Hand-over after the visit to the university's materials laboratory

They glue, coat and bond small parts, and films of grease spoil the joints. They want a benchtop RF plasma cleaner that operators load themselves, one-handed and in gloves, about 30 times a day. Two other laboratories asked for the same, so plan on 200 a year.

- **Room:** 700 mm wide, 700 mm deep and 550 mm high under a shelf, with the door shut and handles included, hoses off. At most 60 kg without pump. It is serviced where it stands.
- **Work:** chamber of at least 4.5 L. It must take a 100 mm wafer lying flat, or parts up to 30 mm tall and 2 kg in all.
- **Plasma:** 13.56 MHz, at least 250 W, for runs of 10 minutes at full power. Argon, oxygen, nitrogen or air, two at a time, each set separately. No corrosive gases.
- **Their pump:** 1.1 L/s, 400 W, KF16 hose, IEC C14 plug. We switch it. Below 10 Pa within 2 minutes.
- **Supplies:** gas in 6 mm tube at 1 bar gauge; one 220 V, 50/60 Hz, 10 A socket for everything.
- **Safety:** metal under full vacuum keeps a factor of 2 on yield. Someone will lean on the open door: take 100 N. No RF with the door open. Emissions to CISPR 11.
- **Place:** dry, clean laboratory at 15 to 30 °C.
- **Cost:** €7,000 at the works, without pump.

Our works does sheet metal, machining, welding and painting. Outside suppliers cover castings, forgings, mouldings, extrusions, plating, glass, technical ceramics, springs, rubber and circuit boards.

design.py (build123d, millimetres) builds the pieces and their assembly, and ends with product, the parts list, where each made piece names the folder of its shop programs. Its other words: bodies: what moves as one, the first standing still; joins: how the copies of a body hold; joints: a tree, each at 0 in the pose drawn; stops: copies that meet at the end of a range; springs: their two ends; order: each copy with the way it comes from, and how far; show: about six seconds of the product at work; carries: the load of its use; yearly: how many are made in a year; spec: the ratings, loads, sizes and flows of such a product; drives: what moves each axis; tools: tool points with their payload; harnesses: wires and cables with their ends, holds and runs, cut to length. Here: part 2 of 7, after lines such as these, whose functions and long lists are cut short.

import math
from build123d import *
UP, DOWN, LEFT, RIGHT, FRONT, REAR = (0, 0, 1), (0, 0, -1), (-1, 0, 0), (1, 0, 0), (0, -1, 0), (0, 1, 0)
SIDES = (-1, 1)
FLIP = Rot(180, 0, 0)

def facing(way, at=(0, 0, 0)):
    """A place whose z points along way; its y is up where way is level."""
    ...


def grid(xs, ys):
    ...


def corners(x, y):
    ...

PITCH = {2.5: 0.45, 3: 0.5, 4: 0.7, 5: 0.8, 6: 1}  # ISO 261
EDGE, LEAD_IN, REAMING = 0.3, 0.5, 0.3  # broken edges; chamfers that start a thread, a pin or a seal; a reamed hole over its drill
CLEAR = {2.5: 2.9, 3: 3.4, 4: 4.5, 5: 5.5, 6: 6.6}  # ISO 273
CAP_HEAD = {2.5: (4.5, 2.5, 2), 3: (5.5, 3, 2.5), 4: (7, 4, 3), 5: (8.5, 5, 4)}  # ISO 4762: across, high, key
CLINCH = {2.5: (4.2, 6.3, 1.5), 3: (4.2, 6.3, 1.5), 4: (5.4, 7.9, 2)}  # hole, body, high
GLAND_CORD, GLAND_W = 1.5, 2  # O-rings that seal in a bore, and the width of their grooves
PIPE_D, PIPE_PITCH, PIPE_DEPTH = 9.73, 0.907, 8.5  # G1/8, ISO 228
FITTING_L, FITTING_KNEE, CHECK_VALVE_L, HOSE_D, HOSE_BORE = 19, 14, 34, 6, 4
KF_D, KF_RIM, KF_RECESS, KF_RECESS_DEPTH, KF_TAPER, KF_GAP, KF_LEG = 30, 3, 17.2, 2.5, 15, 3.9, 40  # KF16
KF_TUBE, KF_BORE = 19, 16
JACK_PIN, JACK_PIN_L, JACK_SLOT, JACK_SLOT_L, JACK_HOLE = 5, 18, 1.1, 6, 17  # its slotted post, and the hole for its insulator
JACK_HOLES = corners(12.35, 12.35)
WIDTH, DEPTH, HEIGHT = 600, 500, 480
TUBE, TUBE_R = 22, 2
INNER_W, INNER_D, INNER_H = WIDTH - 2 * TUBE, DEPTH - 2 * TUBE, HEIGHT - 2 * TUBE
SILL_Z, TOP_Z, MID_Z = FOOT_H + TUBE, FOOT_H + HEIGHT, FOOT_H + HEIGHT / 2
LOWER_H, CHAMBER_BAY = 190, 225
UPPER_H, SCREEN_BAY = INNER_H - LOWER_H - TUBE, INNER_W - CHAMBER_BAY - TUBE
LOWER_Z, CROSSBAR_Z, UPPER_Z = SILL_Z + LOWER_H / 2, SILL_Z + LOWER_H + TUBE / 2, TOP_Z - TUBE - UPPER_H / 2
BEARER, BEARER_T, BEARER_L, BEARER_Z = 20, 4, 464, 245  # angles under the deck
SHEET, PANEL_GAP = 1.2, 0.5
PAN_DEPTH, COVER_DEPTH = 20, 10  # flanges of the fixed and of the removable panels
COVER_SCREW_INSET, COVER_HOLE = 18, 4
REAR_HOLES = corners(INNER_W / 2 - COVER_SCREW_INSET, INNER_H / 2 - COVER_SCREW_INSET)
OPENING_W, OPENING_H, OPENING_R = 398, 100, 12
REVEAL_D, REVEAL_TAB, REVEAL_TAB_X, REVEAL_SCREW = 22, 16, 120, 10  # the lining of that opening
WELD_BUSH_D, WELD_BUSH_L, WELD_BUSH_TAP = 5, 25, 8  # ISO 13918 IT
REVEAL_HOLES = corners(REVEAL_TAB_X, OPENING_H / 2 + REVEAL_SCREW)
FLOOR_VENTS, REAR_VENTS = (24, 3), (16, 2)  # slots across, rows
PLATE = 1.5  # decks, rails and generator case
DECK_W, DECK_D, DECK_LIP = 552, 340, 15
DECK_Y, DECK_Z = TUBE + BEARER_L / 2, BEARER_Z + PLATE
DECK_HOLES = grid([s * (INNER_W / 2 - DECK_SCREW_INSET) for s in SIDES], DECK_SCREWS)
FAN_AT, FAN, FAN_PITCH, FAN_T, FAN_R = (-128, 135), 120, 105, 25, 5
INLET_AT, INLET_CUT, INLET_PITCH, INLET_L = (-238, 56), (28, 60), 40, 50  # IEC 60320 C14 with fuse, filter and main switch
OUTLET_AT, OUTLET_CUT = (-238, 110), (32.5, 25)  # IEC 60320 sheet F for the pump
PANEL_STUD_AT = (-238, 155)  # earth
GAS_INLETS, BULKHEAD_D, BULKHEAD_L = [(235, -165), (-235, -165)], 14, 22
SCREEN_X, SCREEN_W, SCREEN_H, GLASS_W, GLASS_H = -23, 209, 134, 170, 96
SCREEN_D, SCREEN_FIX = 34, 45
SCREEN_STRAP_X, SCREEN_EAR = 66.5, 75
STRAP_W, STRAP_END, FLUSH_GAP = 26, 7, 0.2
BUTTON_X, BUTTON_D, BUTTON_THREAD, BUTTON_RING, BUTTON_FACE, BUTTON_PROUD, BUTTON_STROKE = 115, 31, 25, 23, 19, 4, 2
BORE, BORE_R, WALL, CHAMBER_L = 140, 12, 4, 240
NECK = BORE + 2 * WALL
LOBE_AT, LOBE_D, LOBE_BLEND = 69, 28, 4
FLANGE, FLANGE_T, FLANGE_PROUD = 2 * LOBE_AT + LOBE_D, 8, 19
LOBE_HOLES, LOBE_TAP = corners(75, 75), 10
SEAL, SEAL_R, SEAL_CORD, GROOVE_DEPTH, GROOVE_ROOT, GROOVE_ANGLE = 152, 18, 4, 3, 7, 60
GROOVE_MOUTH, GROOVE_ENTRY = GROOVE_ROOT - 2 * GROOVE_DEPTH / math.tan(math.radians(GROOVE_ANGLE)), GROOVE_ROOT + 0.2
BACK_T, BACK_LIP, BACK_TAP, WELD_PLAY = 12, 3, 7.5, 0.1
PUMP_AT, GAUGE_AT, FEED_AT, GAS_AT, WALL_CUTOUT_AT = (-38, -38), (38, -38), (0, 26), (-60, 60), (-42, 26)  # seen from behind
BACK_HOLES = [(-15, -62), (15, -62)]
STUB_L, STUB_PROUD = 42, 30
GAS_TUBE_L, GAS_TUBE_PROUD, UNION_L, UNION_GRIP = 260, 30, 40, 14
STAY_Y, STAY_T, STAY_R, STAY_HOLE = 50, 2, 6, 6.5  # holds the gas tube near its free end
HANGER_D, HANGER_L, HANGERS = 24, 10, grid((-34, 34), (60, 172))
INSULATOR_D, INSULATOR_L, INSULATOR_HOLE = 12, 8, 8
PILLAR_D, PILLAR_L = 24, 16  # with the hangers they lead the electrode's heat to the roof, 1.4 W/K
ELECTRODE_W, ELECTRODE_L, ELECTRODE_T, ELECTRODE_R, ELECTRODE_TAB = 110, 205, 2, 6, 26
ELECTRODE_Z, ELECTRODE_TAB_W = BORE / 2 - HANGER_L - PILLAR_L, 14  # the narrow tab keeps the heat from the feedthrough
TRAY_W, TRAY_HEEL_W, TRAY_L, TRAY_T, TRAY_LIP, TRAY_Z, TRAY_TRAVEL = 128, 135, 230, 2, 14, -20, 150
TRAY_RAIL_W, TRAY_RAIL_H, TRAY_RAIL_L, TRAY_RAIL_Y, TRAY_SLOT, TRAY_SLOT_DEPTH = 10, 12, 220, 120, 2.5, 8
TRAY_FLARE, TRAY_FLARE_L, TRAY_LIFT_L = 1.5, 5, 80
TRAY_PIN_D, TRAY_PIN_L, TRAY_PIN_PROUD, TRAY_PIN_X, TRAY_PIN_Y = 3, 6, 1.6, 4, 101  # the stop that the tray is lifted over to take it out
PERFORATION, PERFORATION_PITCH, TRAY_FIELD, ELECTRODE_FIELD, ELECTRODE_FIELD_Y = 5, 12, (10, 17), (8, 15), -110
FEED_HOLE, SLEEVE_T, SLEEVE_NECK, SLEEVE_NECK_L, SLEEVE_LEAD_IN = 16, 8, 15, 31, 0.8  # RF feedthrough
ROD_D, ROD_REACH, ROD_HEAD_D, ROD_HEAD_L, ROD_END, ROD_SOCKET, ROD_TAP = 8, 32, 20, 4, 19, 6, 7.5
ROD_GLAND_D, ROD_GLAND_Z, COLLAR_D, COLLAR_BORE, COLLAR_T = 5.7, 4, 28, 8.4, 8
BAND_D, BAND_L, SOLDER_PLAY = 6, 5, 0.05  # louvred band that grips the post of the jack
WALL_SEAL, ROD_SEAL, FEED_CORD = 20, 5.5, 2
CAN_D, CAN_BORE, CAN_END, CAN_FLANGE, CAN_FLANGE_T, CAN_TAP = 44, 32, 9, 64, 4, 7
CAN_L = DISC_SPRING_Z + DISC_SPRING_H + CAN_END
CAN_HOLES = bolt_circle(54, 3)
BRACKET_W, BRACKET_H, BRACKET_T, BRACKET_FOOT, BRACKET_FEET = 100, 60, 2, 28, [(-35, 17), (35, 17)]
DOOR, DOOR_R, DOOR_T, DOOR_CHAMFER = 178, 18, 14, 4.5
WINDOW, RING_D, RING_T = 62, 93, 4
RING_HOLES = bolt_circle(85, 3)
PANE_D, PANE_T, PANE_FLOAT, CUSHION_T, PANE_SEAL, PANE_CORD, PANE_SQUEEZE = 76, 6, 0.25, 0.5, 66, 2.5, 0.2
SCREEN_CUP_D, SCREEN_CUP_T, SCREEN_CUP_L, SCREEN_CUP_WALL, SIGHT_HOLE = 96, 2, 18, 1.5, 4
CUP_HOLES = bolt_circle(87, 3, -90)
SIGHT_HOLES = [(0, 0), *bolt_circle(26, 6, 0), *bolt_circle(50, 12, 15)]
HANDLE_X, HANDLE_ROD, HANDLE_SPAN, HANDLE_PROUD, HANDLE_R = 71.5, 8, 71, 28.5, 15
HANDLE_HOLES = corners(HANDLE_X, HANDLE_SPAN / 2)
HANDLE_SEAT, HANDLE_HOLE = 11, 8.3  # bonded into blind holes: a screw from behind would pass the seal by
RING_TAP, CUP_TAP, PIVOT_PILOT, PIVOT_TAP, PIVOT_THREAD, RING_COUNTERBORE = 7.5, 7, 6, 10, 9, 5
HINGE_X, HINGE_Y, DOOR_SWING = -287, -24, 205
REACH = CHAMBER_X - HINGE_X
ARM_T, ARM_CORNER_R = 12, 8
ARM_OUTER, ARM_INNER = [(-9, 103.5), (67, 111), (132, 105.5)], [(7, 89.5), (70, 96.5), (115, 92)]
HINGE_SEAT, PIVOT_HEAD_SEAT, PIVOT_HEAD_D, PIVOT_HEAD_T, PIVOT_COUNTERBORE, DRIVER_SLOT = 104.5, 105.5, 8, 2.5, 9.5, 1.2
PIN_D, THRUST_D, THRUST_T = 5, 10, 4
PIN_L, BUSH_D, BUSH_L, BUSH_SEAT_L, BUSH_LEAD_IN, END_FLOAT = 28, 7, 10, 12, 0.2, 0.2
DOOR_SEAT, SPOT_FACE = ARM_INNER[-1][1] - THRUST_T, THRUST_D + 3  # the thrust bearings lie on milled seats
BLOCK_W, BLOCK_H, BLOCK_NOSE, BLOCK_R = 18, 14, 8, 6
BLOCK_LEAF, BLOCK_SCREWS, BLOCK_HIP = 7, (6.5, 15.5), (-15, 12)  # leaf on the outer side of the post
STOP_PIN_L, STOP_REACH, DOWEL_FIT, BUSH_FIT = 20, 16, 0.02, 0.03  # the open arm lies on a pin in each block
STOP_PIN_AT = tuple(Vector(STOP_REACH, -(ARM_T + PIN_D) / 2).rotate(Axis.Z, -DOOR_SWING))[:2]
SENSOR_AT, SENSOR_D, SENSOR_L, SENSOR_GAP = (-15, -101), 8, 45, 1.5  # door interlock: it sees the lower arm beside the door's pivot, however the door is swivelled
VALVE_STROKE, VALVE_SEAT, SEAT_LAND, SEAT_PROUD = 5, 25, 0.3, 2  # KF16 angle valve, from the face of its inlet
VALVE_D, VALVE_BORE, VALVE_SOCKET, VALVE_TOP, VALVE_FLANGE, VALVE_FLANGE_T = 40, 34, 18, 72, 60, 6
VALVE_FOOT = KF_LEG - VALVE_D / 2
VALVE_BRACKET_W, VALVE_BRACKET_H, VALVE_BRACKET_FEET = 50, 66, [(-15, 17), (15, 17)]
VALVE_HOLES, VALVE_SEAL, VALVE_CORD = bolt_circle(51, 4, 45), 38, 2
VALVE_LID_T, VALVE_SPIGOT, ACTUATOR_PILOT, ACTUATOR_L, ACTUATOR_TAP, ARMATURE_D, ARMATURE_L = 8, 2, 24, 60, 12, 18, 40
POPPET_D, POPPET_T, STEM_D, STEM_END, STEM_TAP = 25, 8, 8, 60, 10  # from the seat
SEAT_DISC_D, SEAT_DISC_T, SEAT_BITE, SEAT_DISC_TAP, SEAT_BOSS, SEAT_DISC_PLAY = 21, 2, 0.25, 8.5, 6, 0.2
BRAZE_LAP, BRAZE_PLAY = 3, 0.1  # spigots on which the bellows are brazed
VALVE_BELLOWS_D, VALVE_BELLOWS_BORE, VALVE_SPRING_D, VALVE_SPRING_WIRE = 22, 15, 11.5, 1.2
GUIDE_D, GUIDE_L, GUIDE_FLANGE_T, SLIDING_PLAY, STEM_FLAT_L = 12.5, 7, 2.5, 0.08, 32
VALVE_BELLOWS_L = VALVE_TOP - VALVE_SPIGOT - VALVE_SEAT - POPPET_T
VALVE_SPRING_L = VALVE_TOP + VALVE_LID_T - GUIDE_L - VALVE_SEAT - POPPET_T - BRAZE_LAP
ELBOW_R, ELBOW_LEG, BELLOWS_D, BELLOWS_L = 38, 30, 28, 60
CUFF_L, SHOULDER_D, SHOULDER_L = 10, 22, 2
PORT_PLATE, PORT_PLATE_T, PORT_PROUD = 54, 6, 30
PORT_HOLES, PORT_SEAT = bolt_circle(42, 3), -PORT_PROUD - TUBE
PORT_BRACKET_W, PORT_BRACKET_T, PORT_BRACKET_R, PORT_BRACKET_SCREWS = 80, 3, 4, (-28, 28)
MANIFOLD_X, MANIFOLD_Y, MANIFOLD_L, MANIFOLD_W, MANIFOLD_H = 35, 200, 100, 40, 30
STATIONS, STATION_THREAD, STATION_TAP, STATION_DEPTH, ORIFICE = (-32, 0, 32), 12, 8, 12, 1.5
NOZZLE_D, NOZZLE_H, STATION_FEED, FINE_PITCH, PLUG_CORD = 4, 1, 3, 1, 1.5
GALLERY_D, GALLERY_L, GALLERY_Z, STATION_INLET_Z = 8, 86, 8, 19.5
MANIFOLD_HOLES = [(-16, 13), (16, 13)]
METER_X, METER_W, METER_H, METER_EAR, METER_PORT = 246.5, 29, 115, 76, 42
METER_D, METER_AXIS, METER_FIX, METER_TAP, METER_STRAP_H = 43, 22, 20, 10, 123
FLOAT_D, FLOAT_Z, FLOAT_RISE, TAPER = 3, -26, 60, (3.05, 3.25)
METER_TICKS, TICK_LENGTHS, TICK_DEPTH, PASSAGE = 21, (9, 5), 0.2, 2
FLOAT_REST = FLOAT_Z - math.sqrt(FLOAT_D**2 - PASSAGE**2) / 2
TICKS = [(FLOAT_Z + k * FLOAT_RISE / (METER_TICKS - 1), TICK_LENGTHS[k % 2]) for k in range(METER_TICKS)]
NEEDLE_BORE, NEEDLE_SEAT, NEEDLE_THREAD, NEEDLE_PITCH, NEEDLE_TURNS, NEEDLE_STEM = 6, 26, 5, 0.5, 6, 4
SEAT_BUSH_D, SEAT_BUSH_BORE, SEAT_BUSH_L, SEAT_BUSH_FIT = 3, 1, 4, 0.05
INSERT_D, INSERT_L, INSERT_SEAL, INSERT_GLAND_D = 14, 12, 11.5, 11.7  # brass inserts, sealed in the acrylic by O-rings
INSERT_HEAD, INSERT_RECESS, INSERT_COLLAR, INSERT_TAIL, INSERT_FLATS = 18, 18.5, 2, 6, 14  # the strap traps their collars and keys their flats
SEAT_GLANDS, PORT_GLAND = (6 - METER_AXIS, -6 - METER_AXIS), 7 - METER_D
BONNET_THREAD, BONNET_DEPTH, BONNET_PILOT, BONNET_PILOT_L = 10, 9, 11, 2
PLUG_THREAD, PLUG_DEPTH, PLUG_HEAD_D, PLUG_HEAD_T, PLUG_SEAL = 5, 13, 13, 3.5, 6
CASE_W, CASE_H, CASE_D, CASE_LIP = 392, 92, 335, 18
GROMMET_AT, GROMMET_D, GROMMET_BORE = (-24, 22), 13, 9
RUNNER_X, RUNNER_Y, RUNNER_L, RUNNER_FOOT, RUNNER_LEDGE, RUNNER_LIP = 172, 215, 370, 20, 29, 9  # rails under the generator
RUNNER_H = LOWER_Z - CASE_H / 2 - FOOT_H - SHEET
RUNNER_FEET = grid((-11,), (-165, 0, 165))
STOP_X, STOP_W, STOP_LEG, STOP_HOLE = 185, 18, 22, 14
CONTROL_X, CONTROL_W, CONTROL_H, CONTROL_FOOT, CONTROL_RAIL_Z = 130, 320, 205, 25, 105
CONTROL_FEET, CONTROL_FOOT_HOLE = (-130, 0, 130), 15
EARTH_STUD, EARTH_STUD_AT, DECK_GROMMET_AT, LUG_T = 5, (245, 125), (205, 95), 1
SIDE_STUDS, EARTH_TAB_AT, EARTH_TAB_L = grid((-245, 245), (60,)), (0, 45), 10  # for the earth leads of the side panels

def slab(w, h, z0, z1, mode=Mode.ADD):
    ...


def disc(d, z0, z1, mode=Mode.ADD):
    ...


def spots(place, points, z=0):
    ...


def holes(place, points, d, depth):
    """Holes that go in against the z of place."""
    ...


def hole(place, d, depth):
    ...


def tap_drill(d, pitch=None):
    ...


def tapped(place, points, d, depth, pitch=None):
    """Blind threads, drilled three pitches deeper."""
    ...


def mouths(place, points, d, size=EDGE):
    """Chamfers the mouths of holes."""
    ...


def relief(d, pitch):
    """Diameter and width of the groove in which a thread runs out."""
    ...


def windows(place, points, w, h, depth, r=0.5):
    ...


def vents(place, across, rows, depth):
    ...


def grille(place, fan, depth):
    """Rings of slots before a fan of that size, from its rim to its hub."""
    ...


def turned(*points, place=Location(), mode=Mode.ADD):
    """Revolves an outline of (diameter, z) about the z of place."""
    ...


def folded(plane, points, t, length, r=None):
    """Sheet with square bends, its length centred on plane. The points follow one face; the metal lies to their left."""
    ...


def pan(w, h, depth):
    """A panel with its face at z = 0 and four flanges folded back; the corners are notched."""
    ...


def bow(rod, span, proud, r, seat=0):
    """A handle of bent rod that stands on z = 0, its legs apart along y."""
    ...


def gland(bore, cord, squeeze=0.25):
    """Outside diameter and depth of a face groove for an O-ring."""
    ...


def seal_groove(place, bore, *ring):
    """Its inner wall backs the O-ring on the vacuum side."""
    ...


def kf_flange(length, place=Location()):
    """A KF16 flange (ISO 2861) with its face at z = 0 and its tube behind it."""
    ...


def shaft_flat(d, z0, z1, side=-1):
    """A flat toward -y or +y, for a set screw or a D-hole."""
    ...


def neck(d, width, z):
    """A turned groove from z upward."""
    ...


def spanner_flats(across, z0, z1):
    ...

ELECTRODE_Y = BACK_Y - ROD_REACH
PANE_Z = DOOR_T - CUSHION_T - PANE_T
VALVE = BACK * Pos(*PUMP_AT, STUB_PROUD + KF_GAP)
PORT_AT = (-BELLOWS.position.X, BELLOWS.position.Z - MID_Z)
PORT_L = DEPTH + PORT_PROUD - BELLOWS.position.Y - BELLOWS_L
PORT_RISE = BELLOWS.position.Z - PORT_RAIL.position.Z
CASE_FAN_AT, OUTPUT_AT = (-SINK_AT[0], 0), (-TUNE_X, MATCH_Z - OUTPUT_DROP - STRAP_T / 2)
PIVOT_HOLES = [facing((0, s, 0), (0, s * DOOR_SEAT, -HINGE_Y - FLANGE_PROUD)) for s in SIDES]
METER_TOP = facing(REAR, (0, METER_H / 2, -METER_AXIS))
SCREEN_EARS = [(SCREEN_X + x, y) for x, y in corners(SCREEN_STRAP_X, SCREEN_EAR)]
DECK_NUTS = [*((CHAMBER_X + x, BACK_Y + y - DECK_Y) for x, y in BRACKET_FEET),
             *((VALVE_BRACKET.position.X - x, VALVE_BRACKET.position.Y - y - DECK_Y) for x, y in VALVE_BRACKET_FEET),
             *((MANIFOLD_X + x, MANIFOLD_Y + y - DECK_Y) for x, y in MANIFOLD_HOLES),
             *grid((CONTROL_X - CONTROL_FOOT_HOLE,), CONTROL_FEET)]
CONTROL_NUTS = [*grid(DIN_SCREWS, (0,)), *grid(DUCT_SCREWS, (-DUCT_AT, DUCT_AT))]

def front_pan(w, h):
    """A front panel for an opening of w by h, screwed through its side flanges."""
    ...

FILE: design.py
def make_rear_panel():
    with BuildPart() as panel:
        pan(INNER_W - 2 * PANEL_GAP, INNER_H - 2 * PANEL_GAP, COVER_DEPTH)
        holes(Pos(), REAR_HOLES, COVER_HOLE, SHEET)
        grille(Pos(*FAN_AT), FAN, SHEET)
        holes(Pos(*FAN_AT), corners(FAN_PITCH / 2, FAN_PITCH / 2), CLEAR[4], SHEET)
        vents(Pos(CASE_FAN_AT[0], LOWER_Z - MID_Z), *REAR_VENTS, SHEET)
        hole(Pos(*PORT_AT), KF_D + 4, SHEET)
        windows(Pos(), [INLET_AT], *INLET_CUT, SHEET)
        holes(Pos(*INLET_AT), [(s * INLET_PITCH / 2, 0) for s in SIDES], CLINCH[3][0], SHEET)
        windows(Pos(), [OUTLET_AT], *OUTLET_CUT, SHEET)
        holes(Pos(), GAS_INLETS, BULKHEAD_D + 0.5, SHEET)
        hole(Pos(*PANEL_STUD_AT), EARTH_STUD, SHEET)
    return panel.part


def make_fan_guard():
    """Keeps fingers from the fan while a side panel is off."""
    with BuildPart() as guard:
        with BuildSketch():
            RectangleRounded(FAN, FAN, FAN_R)
        extrude(amount=-SHEET)
        grille(Pos(), FAN, SHEET)
        holes(Pos(), corners(FAN_PITCH / 2, FAN_PITCH / 2), CLEAR[4], SHEET)
    return guard.part


def make_chamber_panel():
    with BuildPart() as panel:
        front_pan(CHAMBER_BAY, UPPER_H)
        windows(Pos(), [(0, 0)], NECK + 2, NECK + 2, SHEET, BORE_R + WALL + 1)
        holes(Pos(), LOBE_HOLES, CLEAR[5], SHEET)
        hole(Pos(*SENSOR_AT), SENSOR_D + 0.5, SHEET)
    return panel.part


def make_screen_panel():
    with BuildPart() as panel:
        front_pan(SCREEN_BAY, UPPER_H)
        windows(Pos(), [(SCREEN_X, 0)], SCREEN_W + 2 * FLUSH_GAP, SCREEN_H + 2 * FLUSH_GAP, SHEET)
        holes(Pos(), SCREEN_EARS, CLEAR[2.5], SHEET)
        hole(Pos(BUTTON_X, 0), BUTTON_THREAD + 0.3, SHEET)
    return panel.part


def make_lower_panel():
    with BuildPart() as panel:
        front_pan(INNER_W, LOWER_H)
        windows(Pos(), [(0, 0)], OPENING_W, OPENING_H, SHEET, OPENING_R)
        windows(Pos(), [(s * METER_X, 0) for s in SIDES], METER_W + 2 * FLUSH_GAP, METER_H + 2 * FLUSH_GAP, SHEET)
        holes(Pos(), corners(METER_X, METER_EAR), CLEAR[2.5], SHEET)
    return panel.part


def make_reveal():
    """Lines the generator's opening from the back of the panel at z = 0; it is seamed at the top and screwed on by four tabs."""
    w, h = OPENING_W / 2, OPENING_H / 2
    with BuildPart() as reveal:
        folded(Plane.XY.offset(-REVEAL_D / 2), [(FLUSH_GAP, h), (w, h), (w, -h), (-w, -h), (-w, h), (-FLUSH_GAP, h)], SHEET, REVEAL_D, OPENING_R)
        for x, s in corners(REVEAL_TAB_X, 1):
            tab = [(s * h, 0), (s * h, -WELD_BUSH_L - SHEET), (s * (h + REVEAL_TAB), -WELD_BUSH_L - SHEET)]
            folded(Plane.YZ.offset(x), tab[::s], SHEET, REVEAL_TAB)
        holes(Pos(0, 0, -WELD_BUSH_L), REVEAL_HOLES, CLEAR[3], SHEET)
    return reveal.part


def hat(height, depth, ear):
    """A strap that holds a unit flush with the panel whose face is at z = 0."""
    h, end = height / 2 + FLUSH_GAP, ear + STRAP_END
    folded(Plane.YZ, [(end, -SHEET), (h, -SHEET), (h, -depth), (-h, -depth), (-h, -SHEET), (-end, -SHEET)], SHEET, STRAP_W)
    holes(Pos(0, 0, -SHEET), [(0, -ear), (0, ear)], CLINCH[2.5][0], SHEET)


def make_screen_strap():
    with BuildPart() as strap:
        hat(SCREEN_H, SCREEN_D, SCREEN_EAR)
        holes(Pos(0, 0, -SCREEN_D), [(0, s * SCREEN_FIX) for s in SIDES], CLEAR[4], SHEET)
    return strap.part


def make_meter_strap():
    with BuildPart() as strap:
        hat(METER_STRAP_H, METER_D, METER_EAR)
        holes(Pos(0, 0, -METER_D), [(0, s * METER_FIX) for s in SIDES], CLEAR[4], SHEET)
        with BuildSketch(Plane.XY.offset(-METER_D)):
            with Locations(*[(0, s * METER_PORT) for s in SIDES]):
                Circle(INSERT_RECESS / 2)
            with Locations(*[(0, a * METER_PORT + b * (INSERT_FLATS + FLUSH_GAP)) for a, b in corners(1, 1)]):
                Rectangle(INSERT_RECESS, INSERT_FLATS, mode=Mode.SUBTRACT)
        extrude(amount=-SHEET, mode=Mode.SUBTRACT)
    return strap.part


def make_deck():
    d = DECK_D / 2
    with BuildPart() as deck:
        folded(Plane.YZ, [(d, -DECK_LIP), (d, 0), (-d, 0), (-d, -DECK_LIP)], PLATE, INNER_W - 2 * BEARER - 4)
        slab(DECK_W, DECK_D - 4 * PLATE - 4, -PLATE, 0)
        holes(Pos(), DECK_HOLES, CLEAR[4], PLATE)
        holes(Pos(), DECK_NUTS, CLINCH[4][0], PLATE)
        holes(Pos(), [EARTH_STUD_AT, *SIDE_STUDS], EARTH_STUD, PLATE)
        hole(Pos(*DECK_GROMMET_AT), GROMMET_D, PLATE)
    return deck.part


def make_control_plate():
    with BuildPart() as plate:
        folded(Plane.YZ, [(CONTROL_H - CONTROL_RAIL_Z, 0), (-CONTROL_RAIL_Z, 0), (-CONTROL_RAIL_Z, -CONTROL_FOOT)], PLATE, CONTROL_W)
        holes(Pos(), CONTROL_NUTS, CLINCH[4][0], PLATE)
        holes(facing(FRONT, (0, -CONTROL_RAIL_Z, 0)), grid(CONTROL_FEET, (-CONTROL_FOOT_HOLE,)), CLEAR[4], PLATE)
    return plate.part


def make_generator_rail():
    stop = PAN_DEPTH + CASE_D + STOP_HOLE - RUNNER_Y
    with BuildPart() as rail:
        folded(Plane.XZ, [(-RUNNER_FOOT, 0), (PLATE, 0), (PLATE, RUNNER_H - PLATE), (RUNNER_LEDGE, RUNNER_H - PLATE),
                          (RUNNER_LEDGE, RUNNER_H + RUNNER_LIP)], PLATE, RUNNER_L)
        holes(Pos(0, 0, PLATE), RUNNER_FEET, CLEAR[4], PLATE)
        holes(Pos(0, 0, RUNNER_H), grid((STOP_X - RUNNER_X,), (-stop, stop)), CLINCH[4][0], PLATE)
    return rail.part


def make_generator_stop():
    with BuildPart() as stop:
        folded(Plane.YZ, [(0, STOP_LEG), (0, 0), (STOP_LEG, 0)], BRACKET_T, STOP_W)
        hole(Pos(0, STOP_HOLE, BRACKET_T), CLEAR[4], BRACKET_T)
        hole(facing(FRONT, (0, 0, STOP_HOLE)), CLEAR[4], BRACKET_T)
    return stop.part


# Chamber


def make_chamber_flange():
    """Its lobes bear on the front panel at z = 0; the door closes metal to metal on its face."""
    with BuildPart() as flange:
        with BuildSketch() as lobes:
            RectangleRounded(NECK, NECK, BORE_R + WALL)
            with Locations(*corners(LOBE_AT, LOBE_AT)):
                Circle(LOBE_D / 2)
            fillet([v for v in lobes.vertices() if abs(max(abs(v.X), abs(v.Y)) - NECK / 2) < 0.01], LOBE_BLEND)
        extrude(amount=FLANGE_PROUD - FLANGE_T)
        with BuildSketch(Plane.XY.offset(FLANGE_PROUD)):
            RectangleRounded(FLANGE, FLANGE, LOBE_D / 2)
        extrude(amount=-FLANGE_T)
        windows(Pos(0, 0, FLANGE_PROUD), [(0, 0)], BORE, BORE, FLANGE_PROUD, BORE_R)
        with BuildSketch(Plane.XZ) as dovetail:
            with Locations((SEAL / 2, FLANGE_PROUD)):
                Polygon((-GROOVE_ROOT / 2, -GROOVE_DEPTH), (GROOVE_ROOT / 2, -GROOVE_DEPTH), (GROOVE_MOUTH / 2, 0), (-GROOVE_MOUTH / 2, 0), align=None)
        sweep(dovetail.sketch, seal_line(), mode=Mode.SUBTRACT)
        hole(Pos(0, SEAL / 2, FLANGE_PROUD), GROOVE_ENTRY, GROOVE_DEPTH)  # way in for the cutter and for a pick
        tapped(FLIP, LOBE_HOLES, 5, LOBE_TAP)
    return flange.part


def seal_line():
    s = SEAL / 2
    with BuildLine() as line:
        FilletPolyline((s, 0), (s, s), (-s, s), (-s, 0), radius=SEAL_R)
        FilletPolyline((-s, 0), (-s, -s), (s, -s), (s, 0), radius=SEAL_R)
    return line.wire()


def make_chamber_shell():
    """Upper or lower half of the body, seamed along its sides."""
    n = NECK / 2
    with BuildPart() as shell:
        folded(Plane.XZ, [(-n, 0), (-n, -n), (n, -n), (n, 0)], WALL, CHAMBER_L - BACK_LIP, BORE_R)
    return shell.part


def make_chamber_back():
    """Its lip has the section of the shells, so that a butt weld from outside fuses right through and leaves no crevice."""
    with BuildPart() as back:
        with BuildSketch():
            RectangleRounded(NECK, NECK, BORE_R + WALL)
        extrude(amount=-BACK_T - BACK_LIP)
        windows(Pos(0, 0, -BACK_T), [(0, 0)], BORE, BORE, BACK_LIP, BORE_R)
        holes(Pos(), [PUMP_AT, GAUGE_AT], KF_TUBE + WELD_PLAY, BACK_T)
        hole(Pos(*FEED_AT), FEED_HOLE, BACK_T)
        seal_groove(Pos(*FEED_AT), WALL_SEAL, FEED_CORD)
        hole(Pos(*GAS_AT), HOSE_D + WELD_PLAY, BACK_T)
        tapped(Pos(*FEED_AT), CAN_HOLES, 4, BACK_TAP)
        tapped(Pos(), BACK_HOLES, 4, BACK_TAP)
        tapped(Pos(), [WALL_CUTOUT_AT], 3, BACK_TAP)
    return back.part


def make_port_stub():
    with BuildPart() as stub:
        kf_flange(STUB_L)
    return stub.part


def make_ring(outside, bore, length):
    with BuildPart() as ring:
        with BuildSketch():
            Circle(outside / 2)
            Circle(bore / 2, mode=Mode.SUBTRACT)
        extrude(amount=length)
    return ring.part


def make_gas_tube():
    """Leads the gas to the front, so that it crosses the tray on its way to the pump."""
    return make_ring(HOSE_D, HOSE_BORE, GAS_TUBE_L)


def make_tube_stay():
    """Welded into the upper corner of the chamber; the gas tube, along z, is free to grow in it."""
    wall = BORE / 2 - GAS_AT[1]
    with BuildPart() as stay:
        with BuildSketch() as outline:
            with Locations((wall, wall)):
                Rectangle(wall + STAY_R, wall + STAY_R, align=Align.MAX)
            fillet(outline.vertices().sort_by_distance((wall, wall))[0], BORE_R)
            fillet(outline.vertices().sort_by_distance((-STAY_R, -STAY_R))[0], STAY_R)
            Circle(STAY_HOLE / 2, mode=Mode.SUBTRACT)
        extrude(amount=STAY_T)
    return stay.part


def make_hanger():
    """Welded to the roof; it is drilled through, so that the vented screw drains the gap under the weld."""
    with BuildPart() as hanger:
        disc(HANGER_D, 0, HANGER_L)
        chamfer(hanger.edges().sort_by(Axis.Z)[0], EDGE)
        hole(FLIP, 4, HANGER_L)
    return hanger.part


def tray_slot_end(s):
    """Floor and roof of one end of a rail's slot, from the mouth inward, as (y, z): the roof is raised, so that the tray can be lifted over its stop."""
    floor = [(0, -TRAY_FLARE), (TRAY_FLARE_L, 0)]
    roof = [(0, TRAY_SLOT + 2 * TRAY_FLARE), (TRAY_FLARE_L, TRAY_SLOT + TRAY_FLARE), (TRAY_LIFT_L, TRAY_SLOT + TRAY_FLARE), (TRAY_LIFT_L + 2 * TRAY_FLARE_L, TRAY_SLOT)]
    return [[(s * (TRAY_RAIL_L / 2 - y), z) for y, z in wall] for wall in (floor, roof)]


def make_tray_rail():
    """Welded to the wall at x = 0; the tray lies on z = 0. It serves either side: the stop pin goes in the hole that comes to the front."""
    with BuildPart() as rail:
        with BuildSketch(Plane.XZ):
            with Locations((TRAY_RAIL_W, TRAY_SLOT / 2)):
                Rectangle(TRAY_RAIL_W, TRAY_RAIL_H, align=(Align.MAX, Align.CENTER))
                Rectangle(TRAY_SLOT_DEPTH, TRAY_SLOT, align=(Align.MAX, Align.CENTER), mode=Mode.SUBTRACT)
        extrude(amount=TRAY_RAIL_L / 2, both=True)
        with BuildSketch(Plane.YZ.offset(TRAY_RAIL_W)):
            for s in SIDES:
                floor, roof = tray_slot_end(s)
                Polygon(*(roof + floor[::-1])[::s], align=None)
        extrude(amount=-TRAY_SLOT_DEPTH, mode=Mode.SUBTRACT)
        holes(Pos(), [(TRAY_PIN_X, s * TRAY_PIN_Y) for s in SIDES], TRAY_PIN_D - DOWEL_FIT, TRAY_RAIL_H)
    return rail.part


def perforations(across, along, y=0):
    return [((i - (across - 1) / 2) * PERFORATION_PITCH, y + (k - (along - 1) / 2) * PERFORATION_PITCH) for i in range(across) for k in range(along)]


TRAY_PERFORATIONS = perforations(*TRAY_FIELD)
ELECTRODE_HOLES = [(x, y - ELECTRODE_Y) for x, y in HANGERS]
ELECTRODE_PERFORATIONS = [p for p in perforations(*ELECTRODE_FIELD, ELECTRODE_FIELD_Y) if all(math.dist(p, q) > (PILLAR_D + PERFORATION) / 2 for q in ELECTRODE_HOLES)]


def make_tray():
    """Its wider heel meets the stop pins while it still lies well in the rails."""
    half = TRAY_L / 2
    wing, heel = half - 3 * TRAY_T, TRAY_RAIL_Y - TRAY_PIN_Y + TRAY_PIN_D / 2 + TRAY_TRAVEL - CHAMBER_L + half
    with BuildPart() as tray:
        folded(Plane.YZ, [(-half, TRAY_LIP), (-half, 0), (half, 0), (half, TRAY_LIP)], TRAY_T, BORE - 2 * TRAY_RAIL_W - 4)
        with BuildSketch() as wings:
            Rectangle(TRAY_W, 2 * wing)
            with Locations((0, heel)):
                Rectangle(TRAY_HEEL_W, wing - heel, align=(Align.CENTER, Align.MIN))
            ends = wings.vertices().group_by(Axis.Y)
            fillet(ends[0] + ends[-1], 3)
        extrude(amount=TRAY_T)
        holes(Pos(0, 0, TRAY_T), TRAY_PERFORATIONS, PERFORATION, TRAY_T)
    return tray.part


def make_electrode():
    """Top face at z = 0; the tab at y = 0 is screwed to the feedthrough rod."""
    neck = ELECTRODE_R + 2 * ELECTRODE_T
    with BuildPart() as electrode:
        folded(Plane.YZ, [(0, -ELECTRODE_TAB), (0, 0), (-2 * neck, 0)], ELECTRODE_T, ELECTRODE_TAB_W, ELECTRODE_R)
        with BuildSketch():
            with Locations((0, -neck)):
                RectangleRounded(ELECTRODE_W, ELECTRODE_L - neck, 6, align=(Align.CENTER, Align.MAX))
        extrude(amount=-ELECTRODE_T)
        holes(Pos(), ELECTRODE_HOLES, INSULATOR_HOLE, ELECTRODE_T)
        holes(Pos(), ELECTRODE_PERFORATIONS, PERFORATION, ELECTRODE_T)
        hole(facing(REAR, (0, 0, FEED_AT[1] - ELECTRODE_Z)), CLEAR[4], ELECTRODE_T)
    return electrode.part


def ceramic_spacer(d, length):
    """Its spigot keeps the electrode, at z = 0, off the earthed screw."""
    disc(d, 0, length)
    disc(INSULATOR_HOLE - 0.6, -0.9, 0)
    hole(Pos(0, 0, length), CLEAR[4], 2 * length)


def make_insulator():
    with BuildPart() as insulator:
        ceramic_spacer(INSULATOR_D, INSULATOR_L)
    return insulator.part


def make_electrode_pillar():
    with BuildPart() as pillar:
        ceramic_spacer(PILLAR_D, PILLAR_L)
    return pillar.part


def make_feed_sleeve(stock=0):
    """Spring and atmosphere press its flange on the outside of the rear wall, at z = 0; its neck hides the rod from the plasma. stock: for grinding."""
    bore = ROD_D - 2 * stock
    with BuildPart() as sleeve:
        disc(CAN_BORE - SLIDING_PLAY + 2 * stock, -stock, SLEEVE_T + stock)
        disc(SLEEVE_NECK + 2 * stock, -SLEEVE_NECK_L, 0)
        for k, size in ((0, LEAD_IN + stock), (-1, LEAD_IN + 2 * stock)):
            chamfer(sleeve.edges().sort_by(Axis.Z)[k], size)
        disc(bore, -SLEEVE_NECK_L, SLEEVE_T + stock, Mode.SUBTRACT)
        mouths(Pos(0, 0, SLEEVE_T + stock), [(0, 0)], bore, SLEEVE_LEAD_IN + 2 * stock)
    return sleeve.part


def make_feed_collar():
    """Passes the disc spring's force to the rod's head."""
    return make_ring(COLLAR_D, COLLAR_BORE, COLLAR_T)


def make_feed_rod():
    """The electrode is screwed to its inner end. Head and O-ring lie outside the wall; the post of the jack enters a contact band in its outer end."""
    with BuildPart() as rod:
        disc(ROD_D - SLIDING_PLAY, -ROD_REACH, ROD_END)
        chamfer(rod.edges().sort_by(Axis.Z)[0], LEAD_IN)
        disc(ROD_HEAD_D, SLEEVE_T, SLEEVE_T + ROD_HEAD_L)
        neck(ROD_GLAND_D, GLAND_W, ROD_GLAND_Z - GLAND_W / 2)
        tapped(Pos(0, 0, -ROD_REACH) * FLIP, [(0, 0)], 4, ROD_TAP)
        hole(Pos(0, 0, ROD_END), BAND_D - REAMING, ROD_SOCKET + 2)
        hole(Pos(0, 0, ROD_END), BAND_D, ROD_SOCKET)
        mouths(Pos(0, 0, ROD_END), [(0, 0)], BAND_D)
    return rod.part


def make_feed_can():
    """Centres the sleeve; screwed down to the wall, it sets the height of the disc spring."""
    with BuildPart() as can:
        turned((CAN_BORE, 0), (CAN_FLANGE, 0), (CAN_FLANGE, CAN_FLANGE_T), (CAN_D, CAN_FLANGE_T), (CAN_D, CAN_L - LEAD_IN), (CAN_D - 2 * LEAD_IN, CAN_L),
               (JACK_HOLE, CAN_L), (JACK_HOLE, CAN_L - CAN_END), (CAN_BORE, CAN_L - CAN_END))
        holes(Pos(0, 0, CAN_FLANGE_T), CAN_HOLES, CLEAR[4], CAN_FLANGE_T)
        tapped(Pos(0, 0, CAN_L), JACK_HOLES, 3, CAN_TAP)
    return can.part


def make_chamber_bracket():
    rise = UPPER_Z - DECK_Z
    with BuildPart() as bracket:
        folded(Plane.YZ, [(0, BRACKET_H), (0, 0), (BRACKET_FOOT, 0)], BRACKET_T, BRACKET_W)
        holes(facing(FRONT, (0, 0, rise)), BACK_HOLES, CLEAR[4] + 0.5, BRACKET_T)
        holes(Pos(0, 0, BRACKET_T), BRACKET_FEET, CLEAR[4] + 0.5, BRACKET_T)
    return bracket.part


# Door and hinge


def make_door():
    """Sealing face at z = 0. No fixing goes through to the vacuum side."""
    with BuildPart() as door:
        with BuildSketch():
            RectangleRounded(DOOR, DOOR, DOOR_R)
        extrude(amount=DOOR_T)
        chamfer(door.edges().group_by(Axis.Z)[-1], DOOR_CHAMFER)
        face = Pos(0, 0, DOOR_T)
        hole(face, WINDOW, DOOR_T)
        hole(face, PANE_D + 1, DOOR_T - PANE_Z + PANE_FLOAT)
        seal_groove(Pos(0, 0, PANE_Z), PANE_SEAL, PANE_CORD, PANE_SQUEEZE)
        tapped(face, RING_HOLES, 2.5, RING_TAP)
        holes(face, HANDLE_HOLES, HANDLE_HOLE, HANDLE_SEAT)
        tapped(FLIP, [(x, -y) for x, y in CUP_HOLES], 3, CUP_TAP)
        for seat in PIVOT_HOLES:
            with Locations(seat):
                slab(SPOT_FACE, 2 * DOOR_T, 0, THRUST_T, Mode.SUBTRACT)
            hole(seat, PIN_D, PIVOT_PILOT)
            tapped(seat * Pos(0, 0, -PIVOT_PILOT), [(0, 0)], 4, PIVOT_TAP)
    return door.part


def make_window():
    with BuildPart() as pane:
        disc(PANE_D, 0, PANE_T)
    return pane.part


def make_window_cushion():
    return make_ring(PANE_D, WINDOW + 2, CUSHION_T)


def make_window_ring():
    with BuildPart() as ring:
        add(make_ring(RING_D, WINDOW, RING_T))
        chamfer(ring.edges().group_by(Axis.Z)[-1], 0.5)
        holes(Pos(0, 0, RING_T), RING_HOLES, CLEAR[2.5], RING_T)
        holes(Pos(0, 0, RING_T), RING_HOLES, RING_COUNTERBORE, CAP_HEAD[2.5][1])
    return ring.part


def make_window_screen():
    """A grounded, perforated cup that keeps the RF field off the window."""
    outside, floor = WINDOW + 2 * SCREEN_CUP_WALL, SCREEN_CUP_WALL - SCREEN_CUP_L
    with BuildPart() as cup:
        turned((WINDOW, 0), (SCREEN_CUP_D, 0), (SCREEN_CUP_D, -SCREEN_CUP_T), (outside, -SCREEN_CUP_T), (outside, -SCREEN_CUP_L),
               (0, -SCREEN_CUP_L), (0, floor), (WINDOW, floor))
        holes(Pos(), CUP_HOLES, CLEAR[3], SCREEN_CUP_T)
        holes(Pos(0, 0, floor), SIGHT_HOLES, SIGHT_HOLE, SCREEN_CUP_WALL)
    return cup.part


def make_door_handle():
    with BuildPart() as handle:
        bow(HANDLE_ROD, HANDLE_SPAN, HANDLE_PROUD, HANDLE_R, HANDLE_SEAT)
    return handle.part


def arm_outline():
    """The C of the arm; the inside of each tip is a flat land for the door's thrust bearing."""
    with BuildSketch(Plane.XZ, mode=Mode.PRIVATE) as outline:
        with BuildLine():
            Line((ARM_OUTER[0][0], 0), ARM_OUTER[0])
            ThreePointArc(*ARM_OUTER)
            Polyline(ARM_OUTER[-1], (ARM_OUTER[-1][0], ARM_INNER[-1][1]), ARM_INNER[-1])
            ThreePointArc(*ARM_INNER)
            Line(ARM_INNER[0], (ARM_INNER[0][0], 0))
            mirror(about=Plane.XZ)
        make_face()
        for (x, z), r in ((ARM_INNER[0], ARM_CORNER_R), (ARM_OUTER[0], 2)):
            fillet([outline.vertices().sort_by_distance((x, s * z))[0] for s in SIDES], r)
    return outline.sketch


def make_hinge_arm():
    """The hinge axis is z; the door turns between the tips, at x = REACH."""
    with BuildPart() as arm:
        extrude(arm_outline(), amount=ARM_T / 2, both=True)
        for end in (Pos(), FLIP):
            hinge, pivot = end * Pos(0, 0, HINGE_SEAT), end * Pos(REACH, 0, PIVOT_HEAD_SEAT)
            hole(hinge * FLIP, SPOT_FACE, ARM_T)
            hole(hinge, BUSH_D, BUSH_SEAT_L)
            hole(pivot * FLIP, PIVOT_COUNTERBORE, ARM_T)
            hole(pivot, BUSH_D, PIVOT_HEAD_SEAT - DOOR_SEAT)
            for seat in (hinge, pivot):
                mouths(seat, [(0, 0)], BUSH_D, BUSH_LEAD_IN)
    return arm.part


def make_hinge_block():
    """The pin's axis is z; the block sits on the front of the post and its leaf on the outer side."""
    w, post, side = BLOCK_W / 2, -HINGE_Y, -WIDTH / 2 - HINGE_X
    with BuildPart() as hinge:
        with BuildSketch() as outline:
            Polygon((-w, -BLOCK_NOSE), (w, -BLOCK_NOSE), (w, post), (side, post), (side, post + TUBE - 1), (side - BLOCK_LEAF, post + TUBE - 1),
                    (side - BLOCK_LEAF, post - TUBE_R), BLOCK_HIP, (-w, BLOCK_NOSE), align=None)
            fillet(outline.vertices().filter_by_position(Axis.Y, -BLOCK_NOSE, BLOCK_HIP[1]), BLOCK_R)
            fillet(outline.vertices().sort_by_distance((side, post))[0], TUBE_R)
            Circle(PIN_D / 2, mode=Mode.SUBTRACT)
            with Locations(STOP_PIN_AT):
                Circle((PIN_D - DOWEL_FIT) / 2, mode=Mode.SUBTRACT)
        extrude(amount=BLOCK_H / 2, both=True)
        holes(facing(LEFT, (side - BLOCK_LEAF, post, 0)), [(-y, 0) for y in BLOCK_SCREWS], CLEAR[4], BLOCK_LEAF)
        hole(facing(LEFT, (-w, 0, 0)), 3, w)
    return hinge.part


PIVOT_NECK = PIVOT_HEAD_SEAT - DOOR_SEAT + PIVOT_PILOT + 2 * END_FLOAT


def threaded_end(d, length, pitch=None):
    """The outline of a thread that hangs from a shoulder at z = 0, from its chamfer to its relief."""
    root, width = relief(d, pitch or PITCH[d])
    return [(root, -length), (d, (d - root) / 2 - length), (d, -width), (root, -width), (root, 0)]


def make_pivot_screw():
    """Its shoulder, at z = 0, seats at the bottom of a bore in the door's edge, so that the thread isn't bent."""
    top = PIVOT_NECK + PIVOT_HEAD_T
    with BuildPart() as screw:
        turned((0, -PIVOT_THREAD), *threaded_end(4, PIVOT_THREAD), (PIN_D - 0.02, 0), (PIN_D - 0.02, PIVOT_NECK), (PIVOT_HEAD_D, PIVOT_NECK),
               (PIVOT_HEAD_D, top), (0, top))
        chamfer(screw.edges().sort_by(Axis.Z)[-1], LEAD_IN)
        slab(2 * PIVOT_HEAD_D, DRIVER_SLOT, top - DRIVER_SLOT, top, Mode.SUBTRACT)
    return screw.part


def make_pivot_spacer():
    return make_ring(THRUST_D, PIN_D + 0.2, THRUST_T - END_FLOAT)


# Pump line and gas


VALVE_OUTLET = facing(LEFT, (-KF_LEG, 0, KF_LEG))

def make_valve_body():
    """The inlet stub is brazed into its floor and the outlet stub into its side."""
    floor, neck = VALVE_SEAT - SEAT_PROUD, VALVE_TOP - VALVE_FLANGE_T
    with BuildPart() as body:
        turned((0, VALVE_FOOT), (VALVE_D, VALVE_FOOT), (VALVE_D, neck), (VALVE_FLANGE, neck), (VALVE_FLANGE, VALVE_TOP), (VALVE_BORE, VALVE_TOP), (VALVE_BORE, floor), (0, floor))
        chamfer(body.edges().sort_by(Axis.Z)[0], 1)
        for port in (FLIP, VALVE_OUTLET):
            hole(port, VALVE_SOCKET, KF_LEG)
        seal_groove(Pos(0, 0, VALVE_TOP), VALVE_SEAL, VALVE_CORD)
        holes(Pos(0, 0, VALVE_TOP), VALVE_HOLES, CLEAR[4], VALVE_FLANGE_T)
    return body.part


def make_valve_stub():
    """Its end is bevelled to a narrow land, which at the inlet is the valve's seat; its shoulder, resting against the body, sets that square and to its height."""
    spigot = VALVE_SOCKET - BRAZE_PLAY
    with BuildPart() as stub:
        kf_flange(VALVE_SEAT)
        neck(spigot, VALVE_SEAT - VALVE_FOOT, -VALVE_SEAT)
        chamfer(stub.faces().sort_by(Axis.Z)[0].outer_wire().edges(), (spigot - KF_BORE) / 2 - SEAT_LAND)
    return stub.part


def make_valve_bracket():
    """Stands on the deck and holds the valve by the two lower screws of its flange."""
    axis = facing(FRONT, (0, 0, VALVE.position.Z - DECK_Z))
    with BuildPart() as bracket:
        folded(Plane.YZ, [(0, VALVE_BRACKET_H), (0, 0), (BRACKET_FOOT, 0)], BRACKET_T, VALVE_BRACKET_W)
        hole(axis, VALVE_D + 1, BRACKET_T)
        holes(axis, VALVE_HOLES[2:], CLEAR[4] + 0.5, BRACKET_T)
        holes(Pos(0, 0, BRACKET_T), VALVE_BRACKET_FEET, CLEAR[4] + 0.5, BRACKET_T)
    return bracket.part


def make_valve_lid():
    """A pilot centres it in the body; the bellows is brazed on the spigot below. The spring goes in through its bore."""
    with BuildPart() as lid:
        disc(VALVE_FLANGE, 0, VALVE_LID_T)
        disc(VALVE_BORE - SLIDING_PLAY, -VALVE_SPIGOT, 0)
        chamfer(lid.edges().sort_by(Axis.Z)[0], LEAD_IN)
        disc(VALVE_BELLOWS_BORE - BRAZE_PLAY, -VALVE_SPIGOT - BRAZE_LAP, 0)
        disc(GUIDE_D, -VALVE_SPIGOT - BRAZE_LAP, VALVE_LID_T, Mode.SUBTRACT)
        holes(Pos(0, 0, VALVE_LID_T), VALVE_HOLES, CLEAR[4], VALVE_LID_T)
    return lid.part


def make_stem_guide():
    """Guides the stem and backs the spring; its flange centres the actuator, which clamps it on the lid at z = 0."""
    with BuildPart() as guide:
        disc(GUIDE_D - SLIDING_PLAY, -GUIDE_L, 0)
        disc(ACTUATOR_PILOT - SLIDING_PLAY, 0, GUIDE_FLANGE_T)
        chamfer([guide.edges().sort_by(Axis.Z)[k] for k in (0, -1)], EDGE)
        disc(STEM_D, -GUIDE_L, GUIDE_FLANGE_T, Mode.SUBTRACT)
    return guide.part


def make_poppet():
    """Shut, with the seat at z = 0. The bellows is wider than the seat, so the atmosphere helps to seal; it breathes along the stem's flat."""
    recess = SEAT_DISC_T - SEAT_BITE
    with BuildPart() as poppet:
        disc(POPPET_D, 0, POPPET_T)
        disc(VALVE_BELLOWS_BORE - BRAZE_PLAY, POPPET_T, POPPET_T + BRAZE_LAP)
        disc(STEM_D - SLIDING_PLAY, POPPET_T, STEM_END)
        chamfer([poppet.edges().sort_by(Axis.Z)[k] for k in (0, -1)], LEAD_IN)
        shaft_flat(STEM_D, STEM_END - STEM_FLAT_L, STEM_END)
        hole(FLIP, SEAT_DISC_D + SEAT_DISC_PLAY, recess)
        disc(SEAT_BOSS, 0, recess)  # the washer is drawn down on this boss, not on the rubber
        tapped(FLIP, [(0, 0)], 3, SEAT_DISC_TAP)
        tapped(Pos(0, 0, STEM_END), [(0, 0)], 4, STEM_TAP)
    return poppet.part


def make_seat_disc():
    return make_ring(SEAT_DISC_D, SEAT_BOSS + SEAT_DISC_PLAY, SEAT_DISC_T)


def make_valve_bellows():
    return make_ring(VALVE_BELLOWS_D, VALVE_BELLOWS_BORE, VALVE_BELLOWS_L)


def make_valve_spring():
    return make_ring(VALVE_SPRING_D, VALVE_SPRING_D - 2 * VALVE_SPRING_WIRE, VALVE_SPRING_L)


def make_foreline_elbow():
    reach = ELBOW_LEG + ELBOW_R
    with BuildPart() as elbow:
        with BuildLine():
            FilletPolyline((0, 0), (reach, 0), (reach, reach), radius=ELBOW_R)
        with BuildSketch(Plane.YZ):
            Circle(KF_TUBE / 2)
            Circle(KF_BORE / 2, mode=Mode.SUBTRACT)
        sweep()
    return elbow.part


def bellows_seat(z, length):
    """A shoulder from z upward, and under it the spigot for the foreline's bellows."""
    spigot = KF_TUBE - BRAZE_PLAY
    turned((KF_BORE, z - BRAZE_LAP), (spigot, z - BRAZE_LAP), (spigot, z), (SHOULDER_D, z), (SHOULDER_D, z + length), (KF_BORE, z + length))


def make_bellows_cuff():
    with BuildPart() as cuff:
        add(make_ring(KF_TUBE, KF_BORE, CUFF_L))
        bellows_seat(0, SHOULDER_L)
    return cuff.part


def make_foreline_bellows():
    return make_ring(BELLOWS_D, KF_TUBE, BELLOWS_L)


def make_pump_port():
    """KF16 flange for the pump's hose. Its plate is screwed to a bracket on the frame; its barrel passes freely through the rear panel."""
    back = PORT_SEAT - PORT_PLATE_T
    with BuildPart() as port:
        kf_flange(PORT_L)
        bellows_seat(-PORT_L, PORT_L + back)
        turned((KF_BORE, -PORT_PROUD), (KF_D, -PORT_PROUD), (KF_D, PORT_SEAT), (PORT_PLATE, PORT_SEAT), (PORT_PLATE, back), (KF_BORE, back))
        holes(Pos(0, 0, PORT_SEAT), PORT_HOLES, 4, PORT_PLATE_T)
    return port.part


def make_port_bracket():
    """Takes the pull of the bellows and of the pump's hose to the frame; the port's axis is z."""
    with BuildPart() as bracket:
        with BuildSketch():
            with Locations((0, -PORT_RISE - TUBE / 2)):
                RectangleRounded(PORT_BRACKET_W, TUBE / 2 + PORT_RISE + PORT_PLATE / 2 + PORT_BRACKET_R, PORT_BRACKET_R, align=(Align.CENTER, Align.MIN))
            Circle(KF_D / 2 + PANEL_GAP, mode=Mode.SUBTRACT)
            with Locations(*PORT_HOLES, *grid(PORT_BRACKET_SCREWS, (-PORT_RISE,))):
                Circle(CLEAR[4] / 2, mode=Mode.SUBTRACT)
        extrude(amount=PORT_BRACKET_T)
    return bracket.part


def make_manifold():
    """Three valve seats over one gallery: gas 1, gas 2 and vent."""
    top, stations = Pos(0, 0, MANIFOLD_H), grid(STATIONS, (0,))
    inlets, outlet = facing(FRONT, (0, -MANIFOLD_W / 2, STATION_INLET_Z)), facing(LEFT, (-MANIFOLD_L / 2, 0, GALLERY_Z))
    with BuildPart() as manifold:
        slab(MANIFOLD_L, MANIFOLD_W, 0, MANIFOLD_H)
        holes(top, stations, *gland(STATION_THREAD, PLUG_CORD))
        holes(top, stations, STATION_THREAD, STATION_TAP)
        holes(top, stations, STATION_THREAD - FINE_PITCH, STATION_DEPTH + NOZZLE_H)
        with Locations(*spots(top, stations, -STATION_DEPTH)):
            disc(NOZZLE_D, -NOZZLE_H, 0)  # the raised seat that the plunger's tip shuts
        holes(top, stations, ORIFICE, MANIFOLD_H - GALLERY_Z)
        tapped(inlets, stations, PIPE_D, PIPE_DEPTH, PIPE_PITCH)
        holes(inlets, stations, STATION_FEED, MANIFOLD_W / 2 - NOZZLE_D)
        tapped(outlet, [(0, 0)], PIPE_D, PIPE_DEPTH, PIPE_PITCH)
        hole(outlet, GALLERY_D, GALLERY_L)
        holes(top, MANIFOLD_HOLES, CLEAR[4], MANIFOLD_H)
    return manifold.part


def make_meter_block():
    """Face at z = 0. Gas comes from the needle's seat, rises through the tapered bore and leaves at the upper port."""
    back, outlet, ports = Pos(0, 0, -METER_D) * FLIP, Pos(0, METER_PORT, -METER_D) * FLIP, [(0, s * METER_PORT) for s in SIDES]
    with BuildPart() as meter:
        slab(METER_W, METER_H, -METER_D, 0)
        turned((0, -METER_PORT), (PASSAGE, -METER_PORT), (PASSAGE, FLOAT_REST), (TAPER[0], FLOAT_REST), (TAPER[1], METER_PORT), (0, METER_PORT),
               place=facing(REAR, (0, 0, -METER_AXIS)), mode=Mode.SUBTRACT)
        hole(METER_TOP, *gland(PLUG_SEAL, PLUG_CORD))
        hole(METER_TOP, PLUG_THREAD, PLUG_DEPTH + 1)
        hole(METER_TOP, tap_drill(PLUG_THREAD), METER_H / 2 - METER_PORT + PASSAGE)
        hole(Pos(0, -METER_PORT), INSERT_D, METER_D)
        hole(outlet, INSERT_D, INSERT_L + 1)
        holes(back, ports, INSERT_RECESS, INSERT_COLLAR)
        mouths(back * Pos(0, 0, -INSERT_COLLAR), ports, INSERT_D, LEAD_IN)
        hole(outlet, PASSAGE, METER_D - METER_AXIS)
        tapped(back, [(0, s * METER_FIX) for s in SIDES], 4, METER_TAP)
        for y, length in TICKS:
            with BuildSketch(Plane.YZ):
                Polygon((y - TICK_DEPTH, 0), (y, -TICK_DEPTH), (y + TICK_DEPTH, 0), align=None)
            extrude(amount=length / 2, both=True, mode=Mode.SUBTRACT)
    return meter.part


def meter_insert(length, glands):
    """Goes in from the back of the block, whose face is z = 0, and takes a G1/8 fitting."""
    d, back, end = INSERT_D - SLIDING_PLAY, -METER_D, length - METER_D
    turned((0, back), (d, back), (d, end - EDGE), (d - 2 * EDGE, end), (0, end))
    disc(INSERT_HEAD, back - INSERT_TAIL, back + INSERT_COLLAR)
    spanner_flats(INSERT_FLATS, back - INSERT_TAIL, back)
    for z in glands:
        neck(INSERT_GLAND_D, GLAND_W, z - GLAND_W / 2)
    tapped(Pos(0, 0, back - INSERT_TAIL) * FLIP, [(0, 0)], PIPE_D, PIPE_DEPTH, PIPE_PITCH)
    hole(Pos(), PASSAGE, METER_D)


def make_needle_seat():
    """Runs through the block. The bonnet's pilot and thread, the needle's bore and the pocket of the seat bush share one axis; a cross hole leads up to the float."""
    with BuildPart() as seat:
        meter_insert(METER_D, SEAT_GLANDS)
        tapped(Pos(), [(0, 0)], BONNET_THREAD, BONNET_DEPTH + 1, FINE_PITCH)
        hole(Pos(), BONNET_PILOT, BONNET_PILOT_L + LEAD_IN)
        hole(Pos(), NEEDLE_BORE, NEEDLE_SEAT)
        mouths(Pos(0, 0, -NEEDLE_MOUTH), [(0, 0)], NEEDLE_BORE, LEAD_IN)
        hole(Pos(), SEAT_BUSH_D, NEEDLE_SEAT + SEAT_BUSH_L)
        hole(facing(REAR, (0, INSERT_D / 2, -METER_AXIS)), PASSAGE + 1, INSERT_D)
    return seat.part


def make_seat_bush():
    """The needle's soft seat, with its face at z = 0. Its bore is reamed after it is pressed in."""
    with BuildPart() as bush:
        disc(SEAT_BUSH_D + SEAT_BUSH_FIT, -SEAT_BUSH_L, 0)
        chamfer(bush.edges().sort_by(Axis.Z)[0], LEAD_IN)
        hole(Pos(), SEAT_BUSH_BORE, SEAT_BUSH_L)
        mouths(Pos(), [(0, 0)], SEAT_BUSH_BORE)
    return bush.part


def make_port_insert():
    with BuildPart() as insert:
        meter_insert(INSERT_L, [PORT_GLAND])
    return insert.part
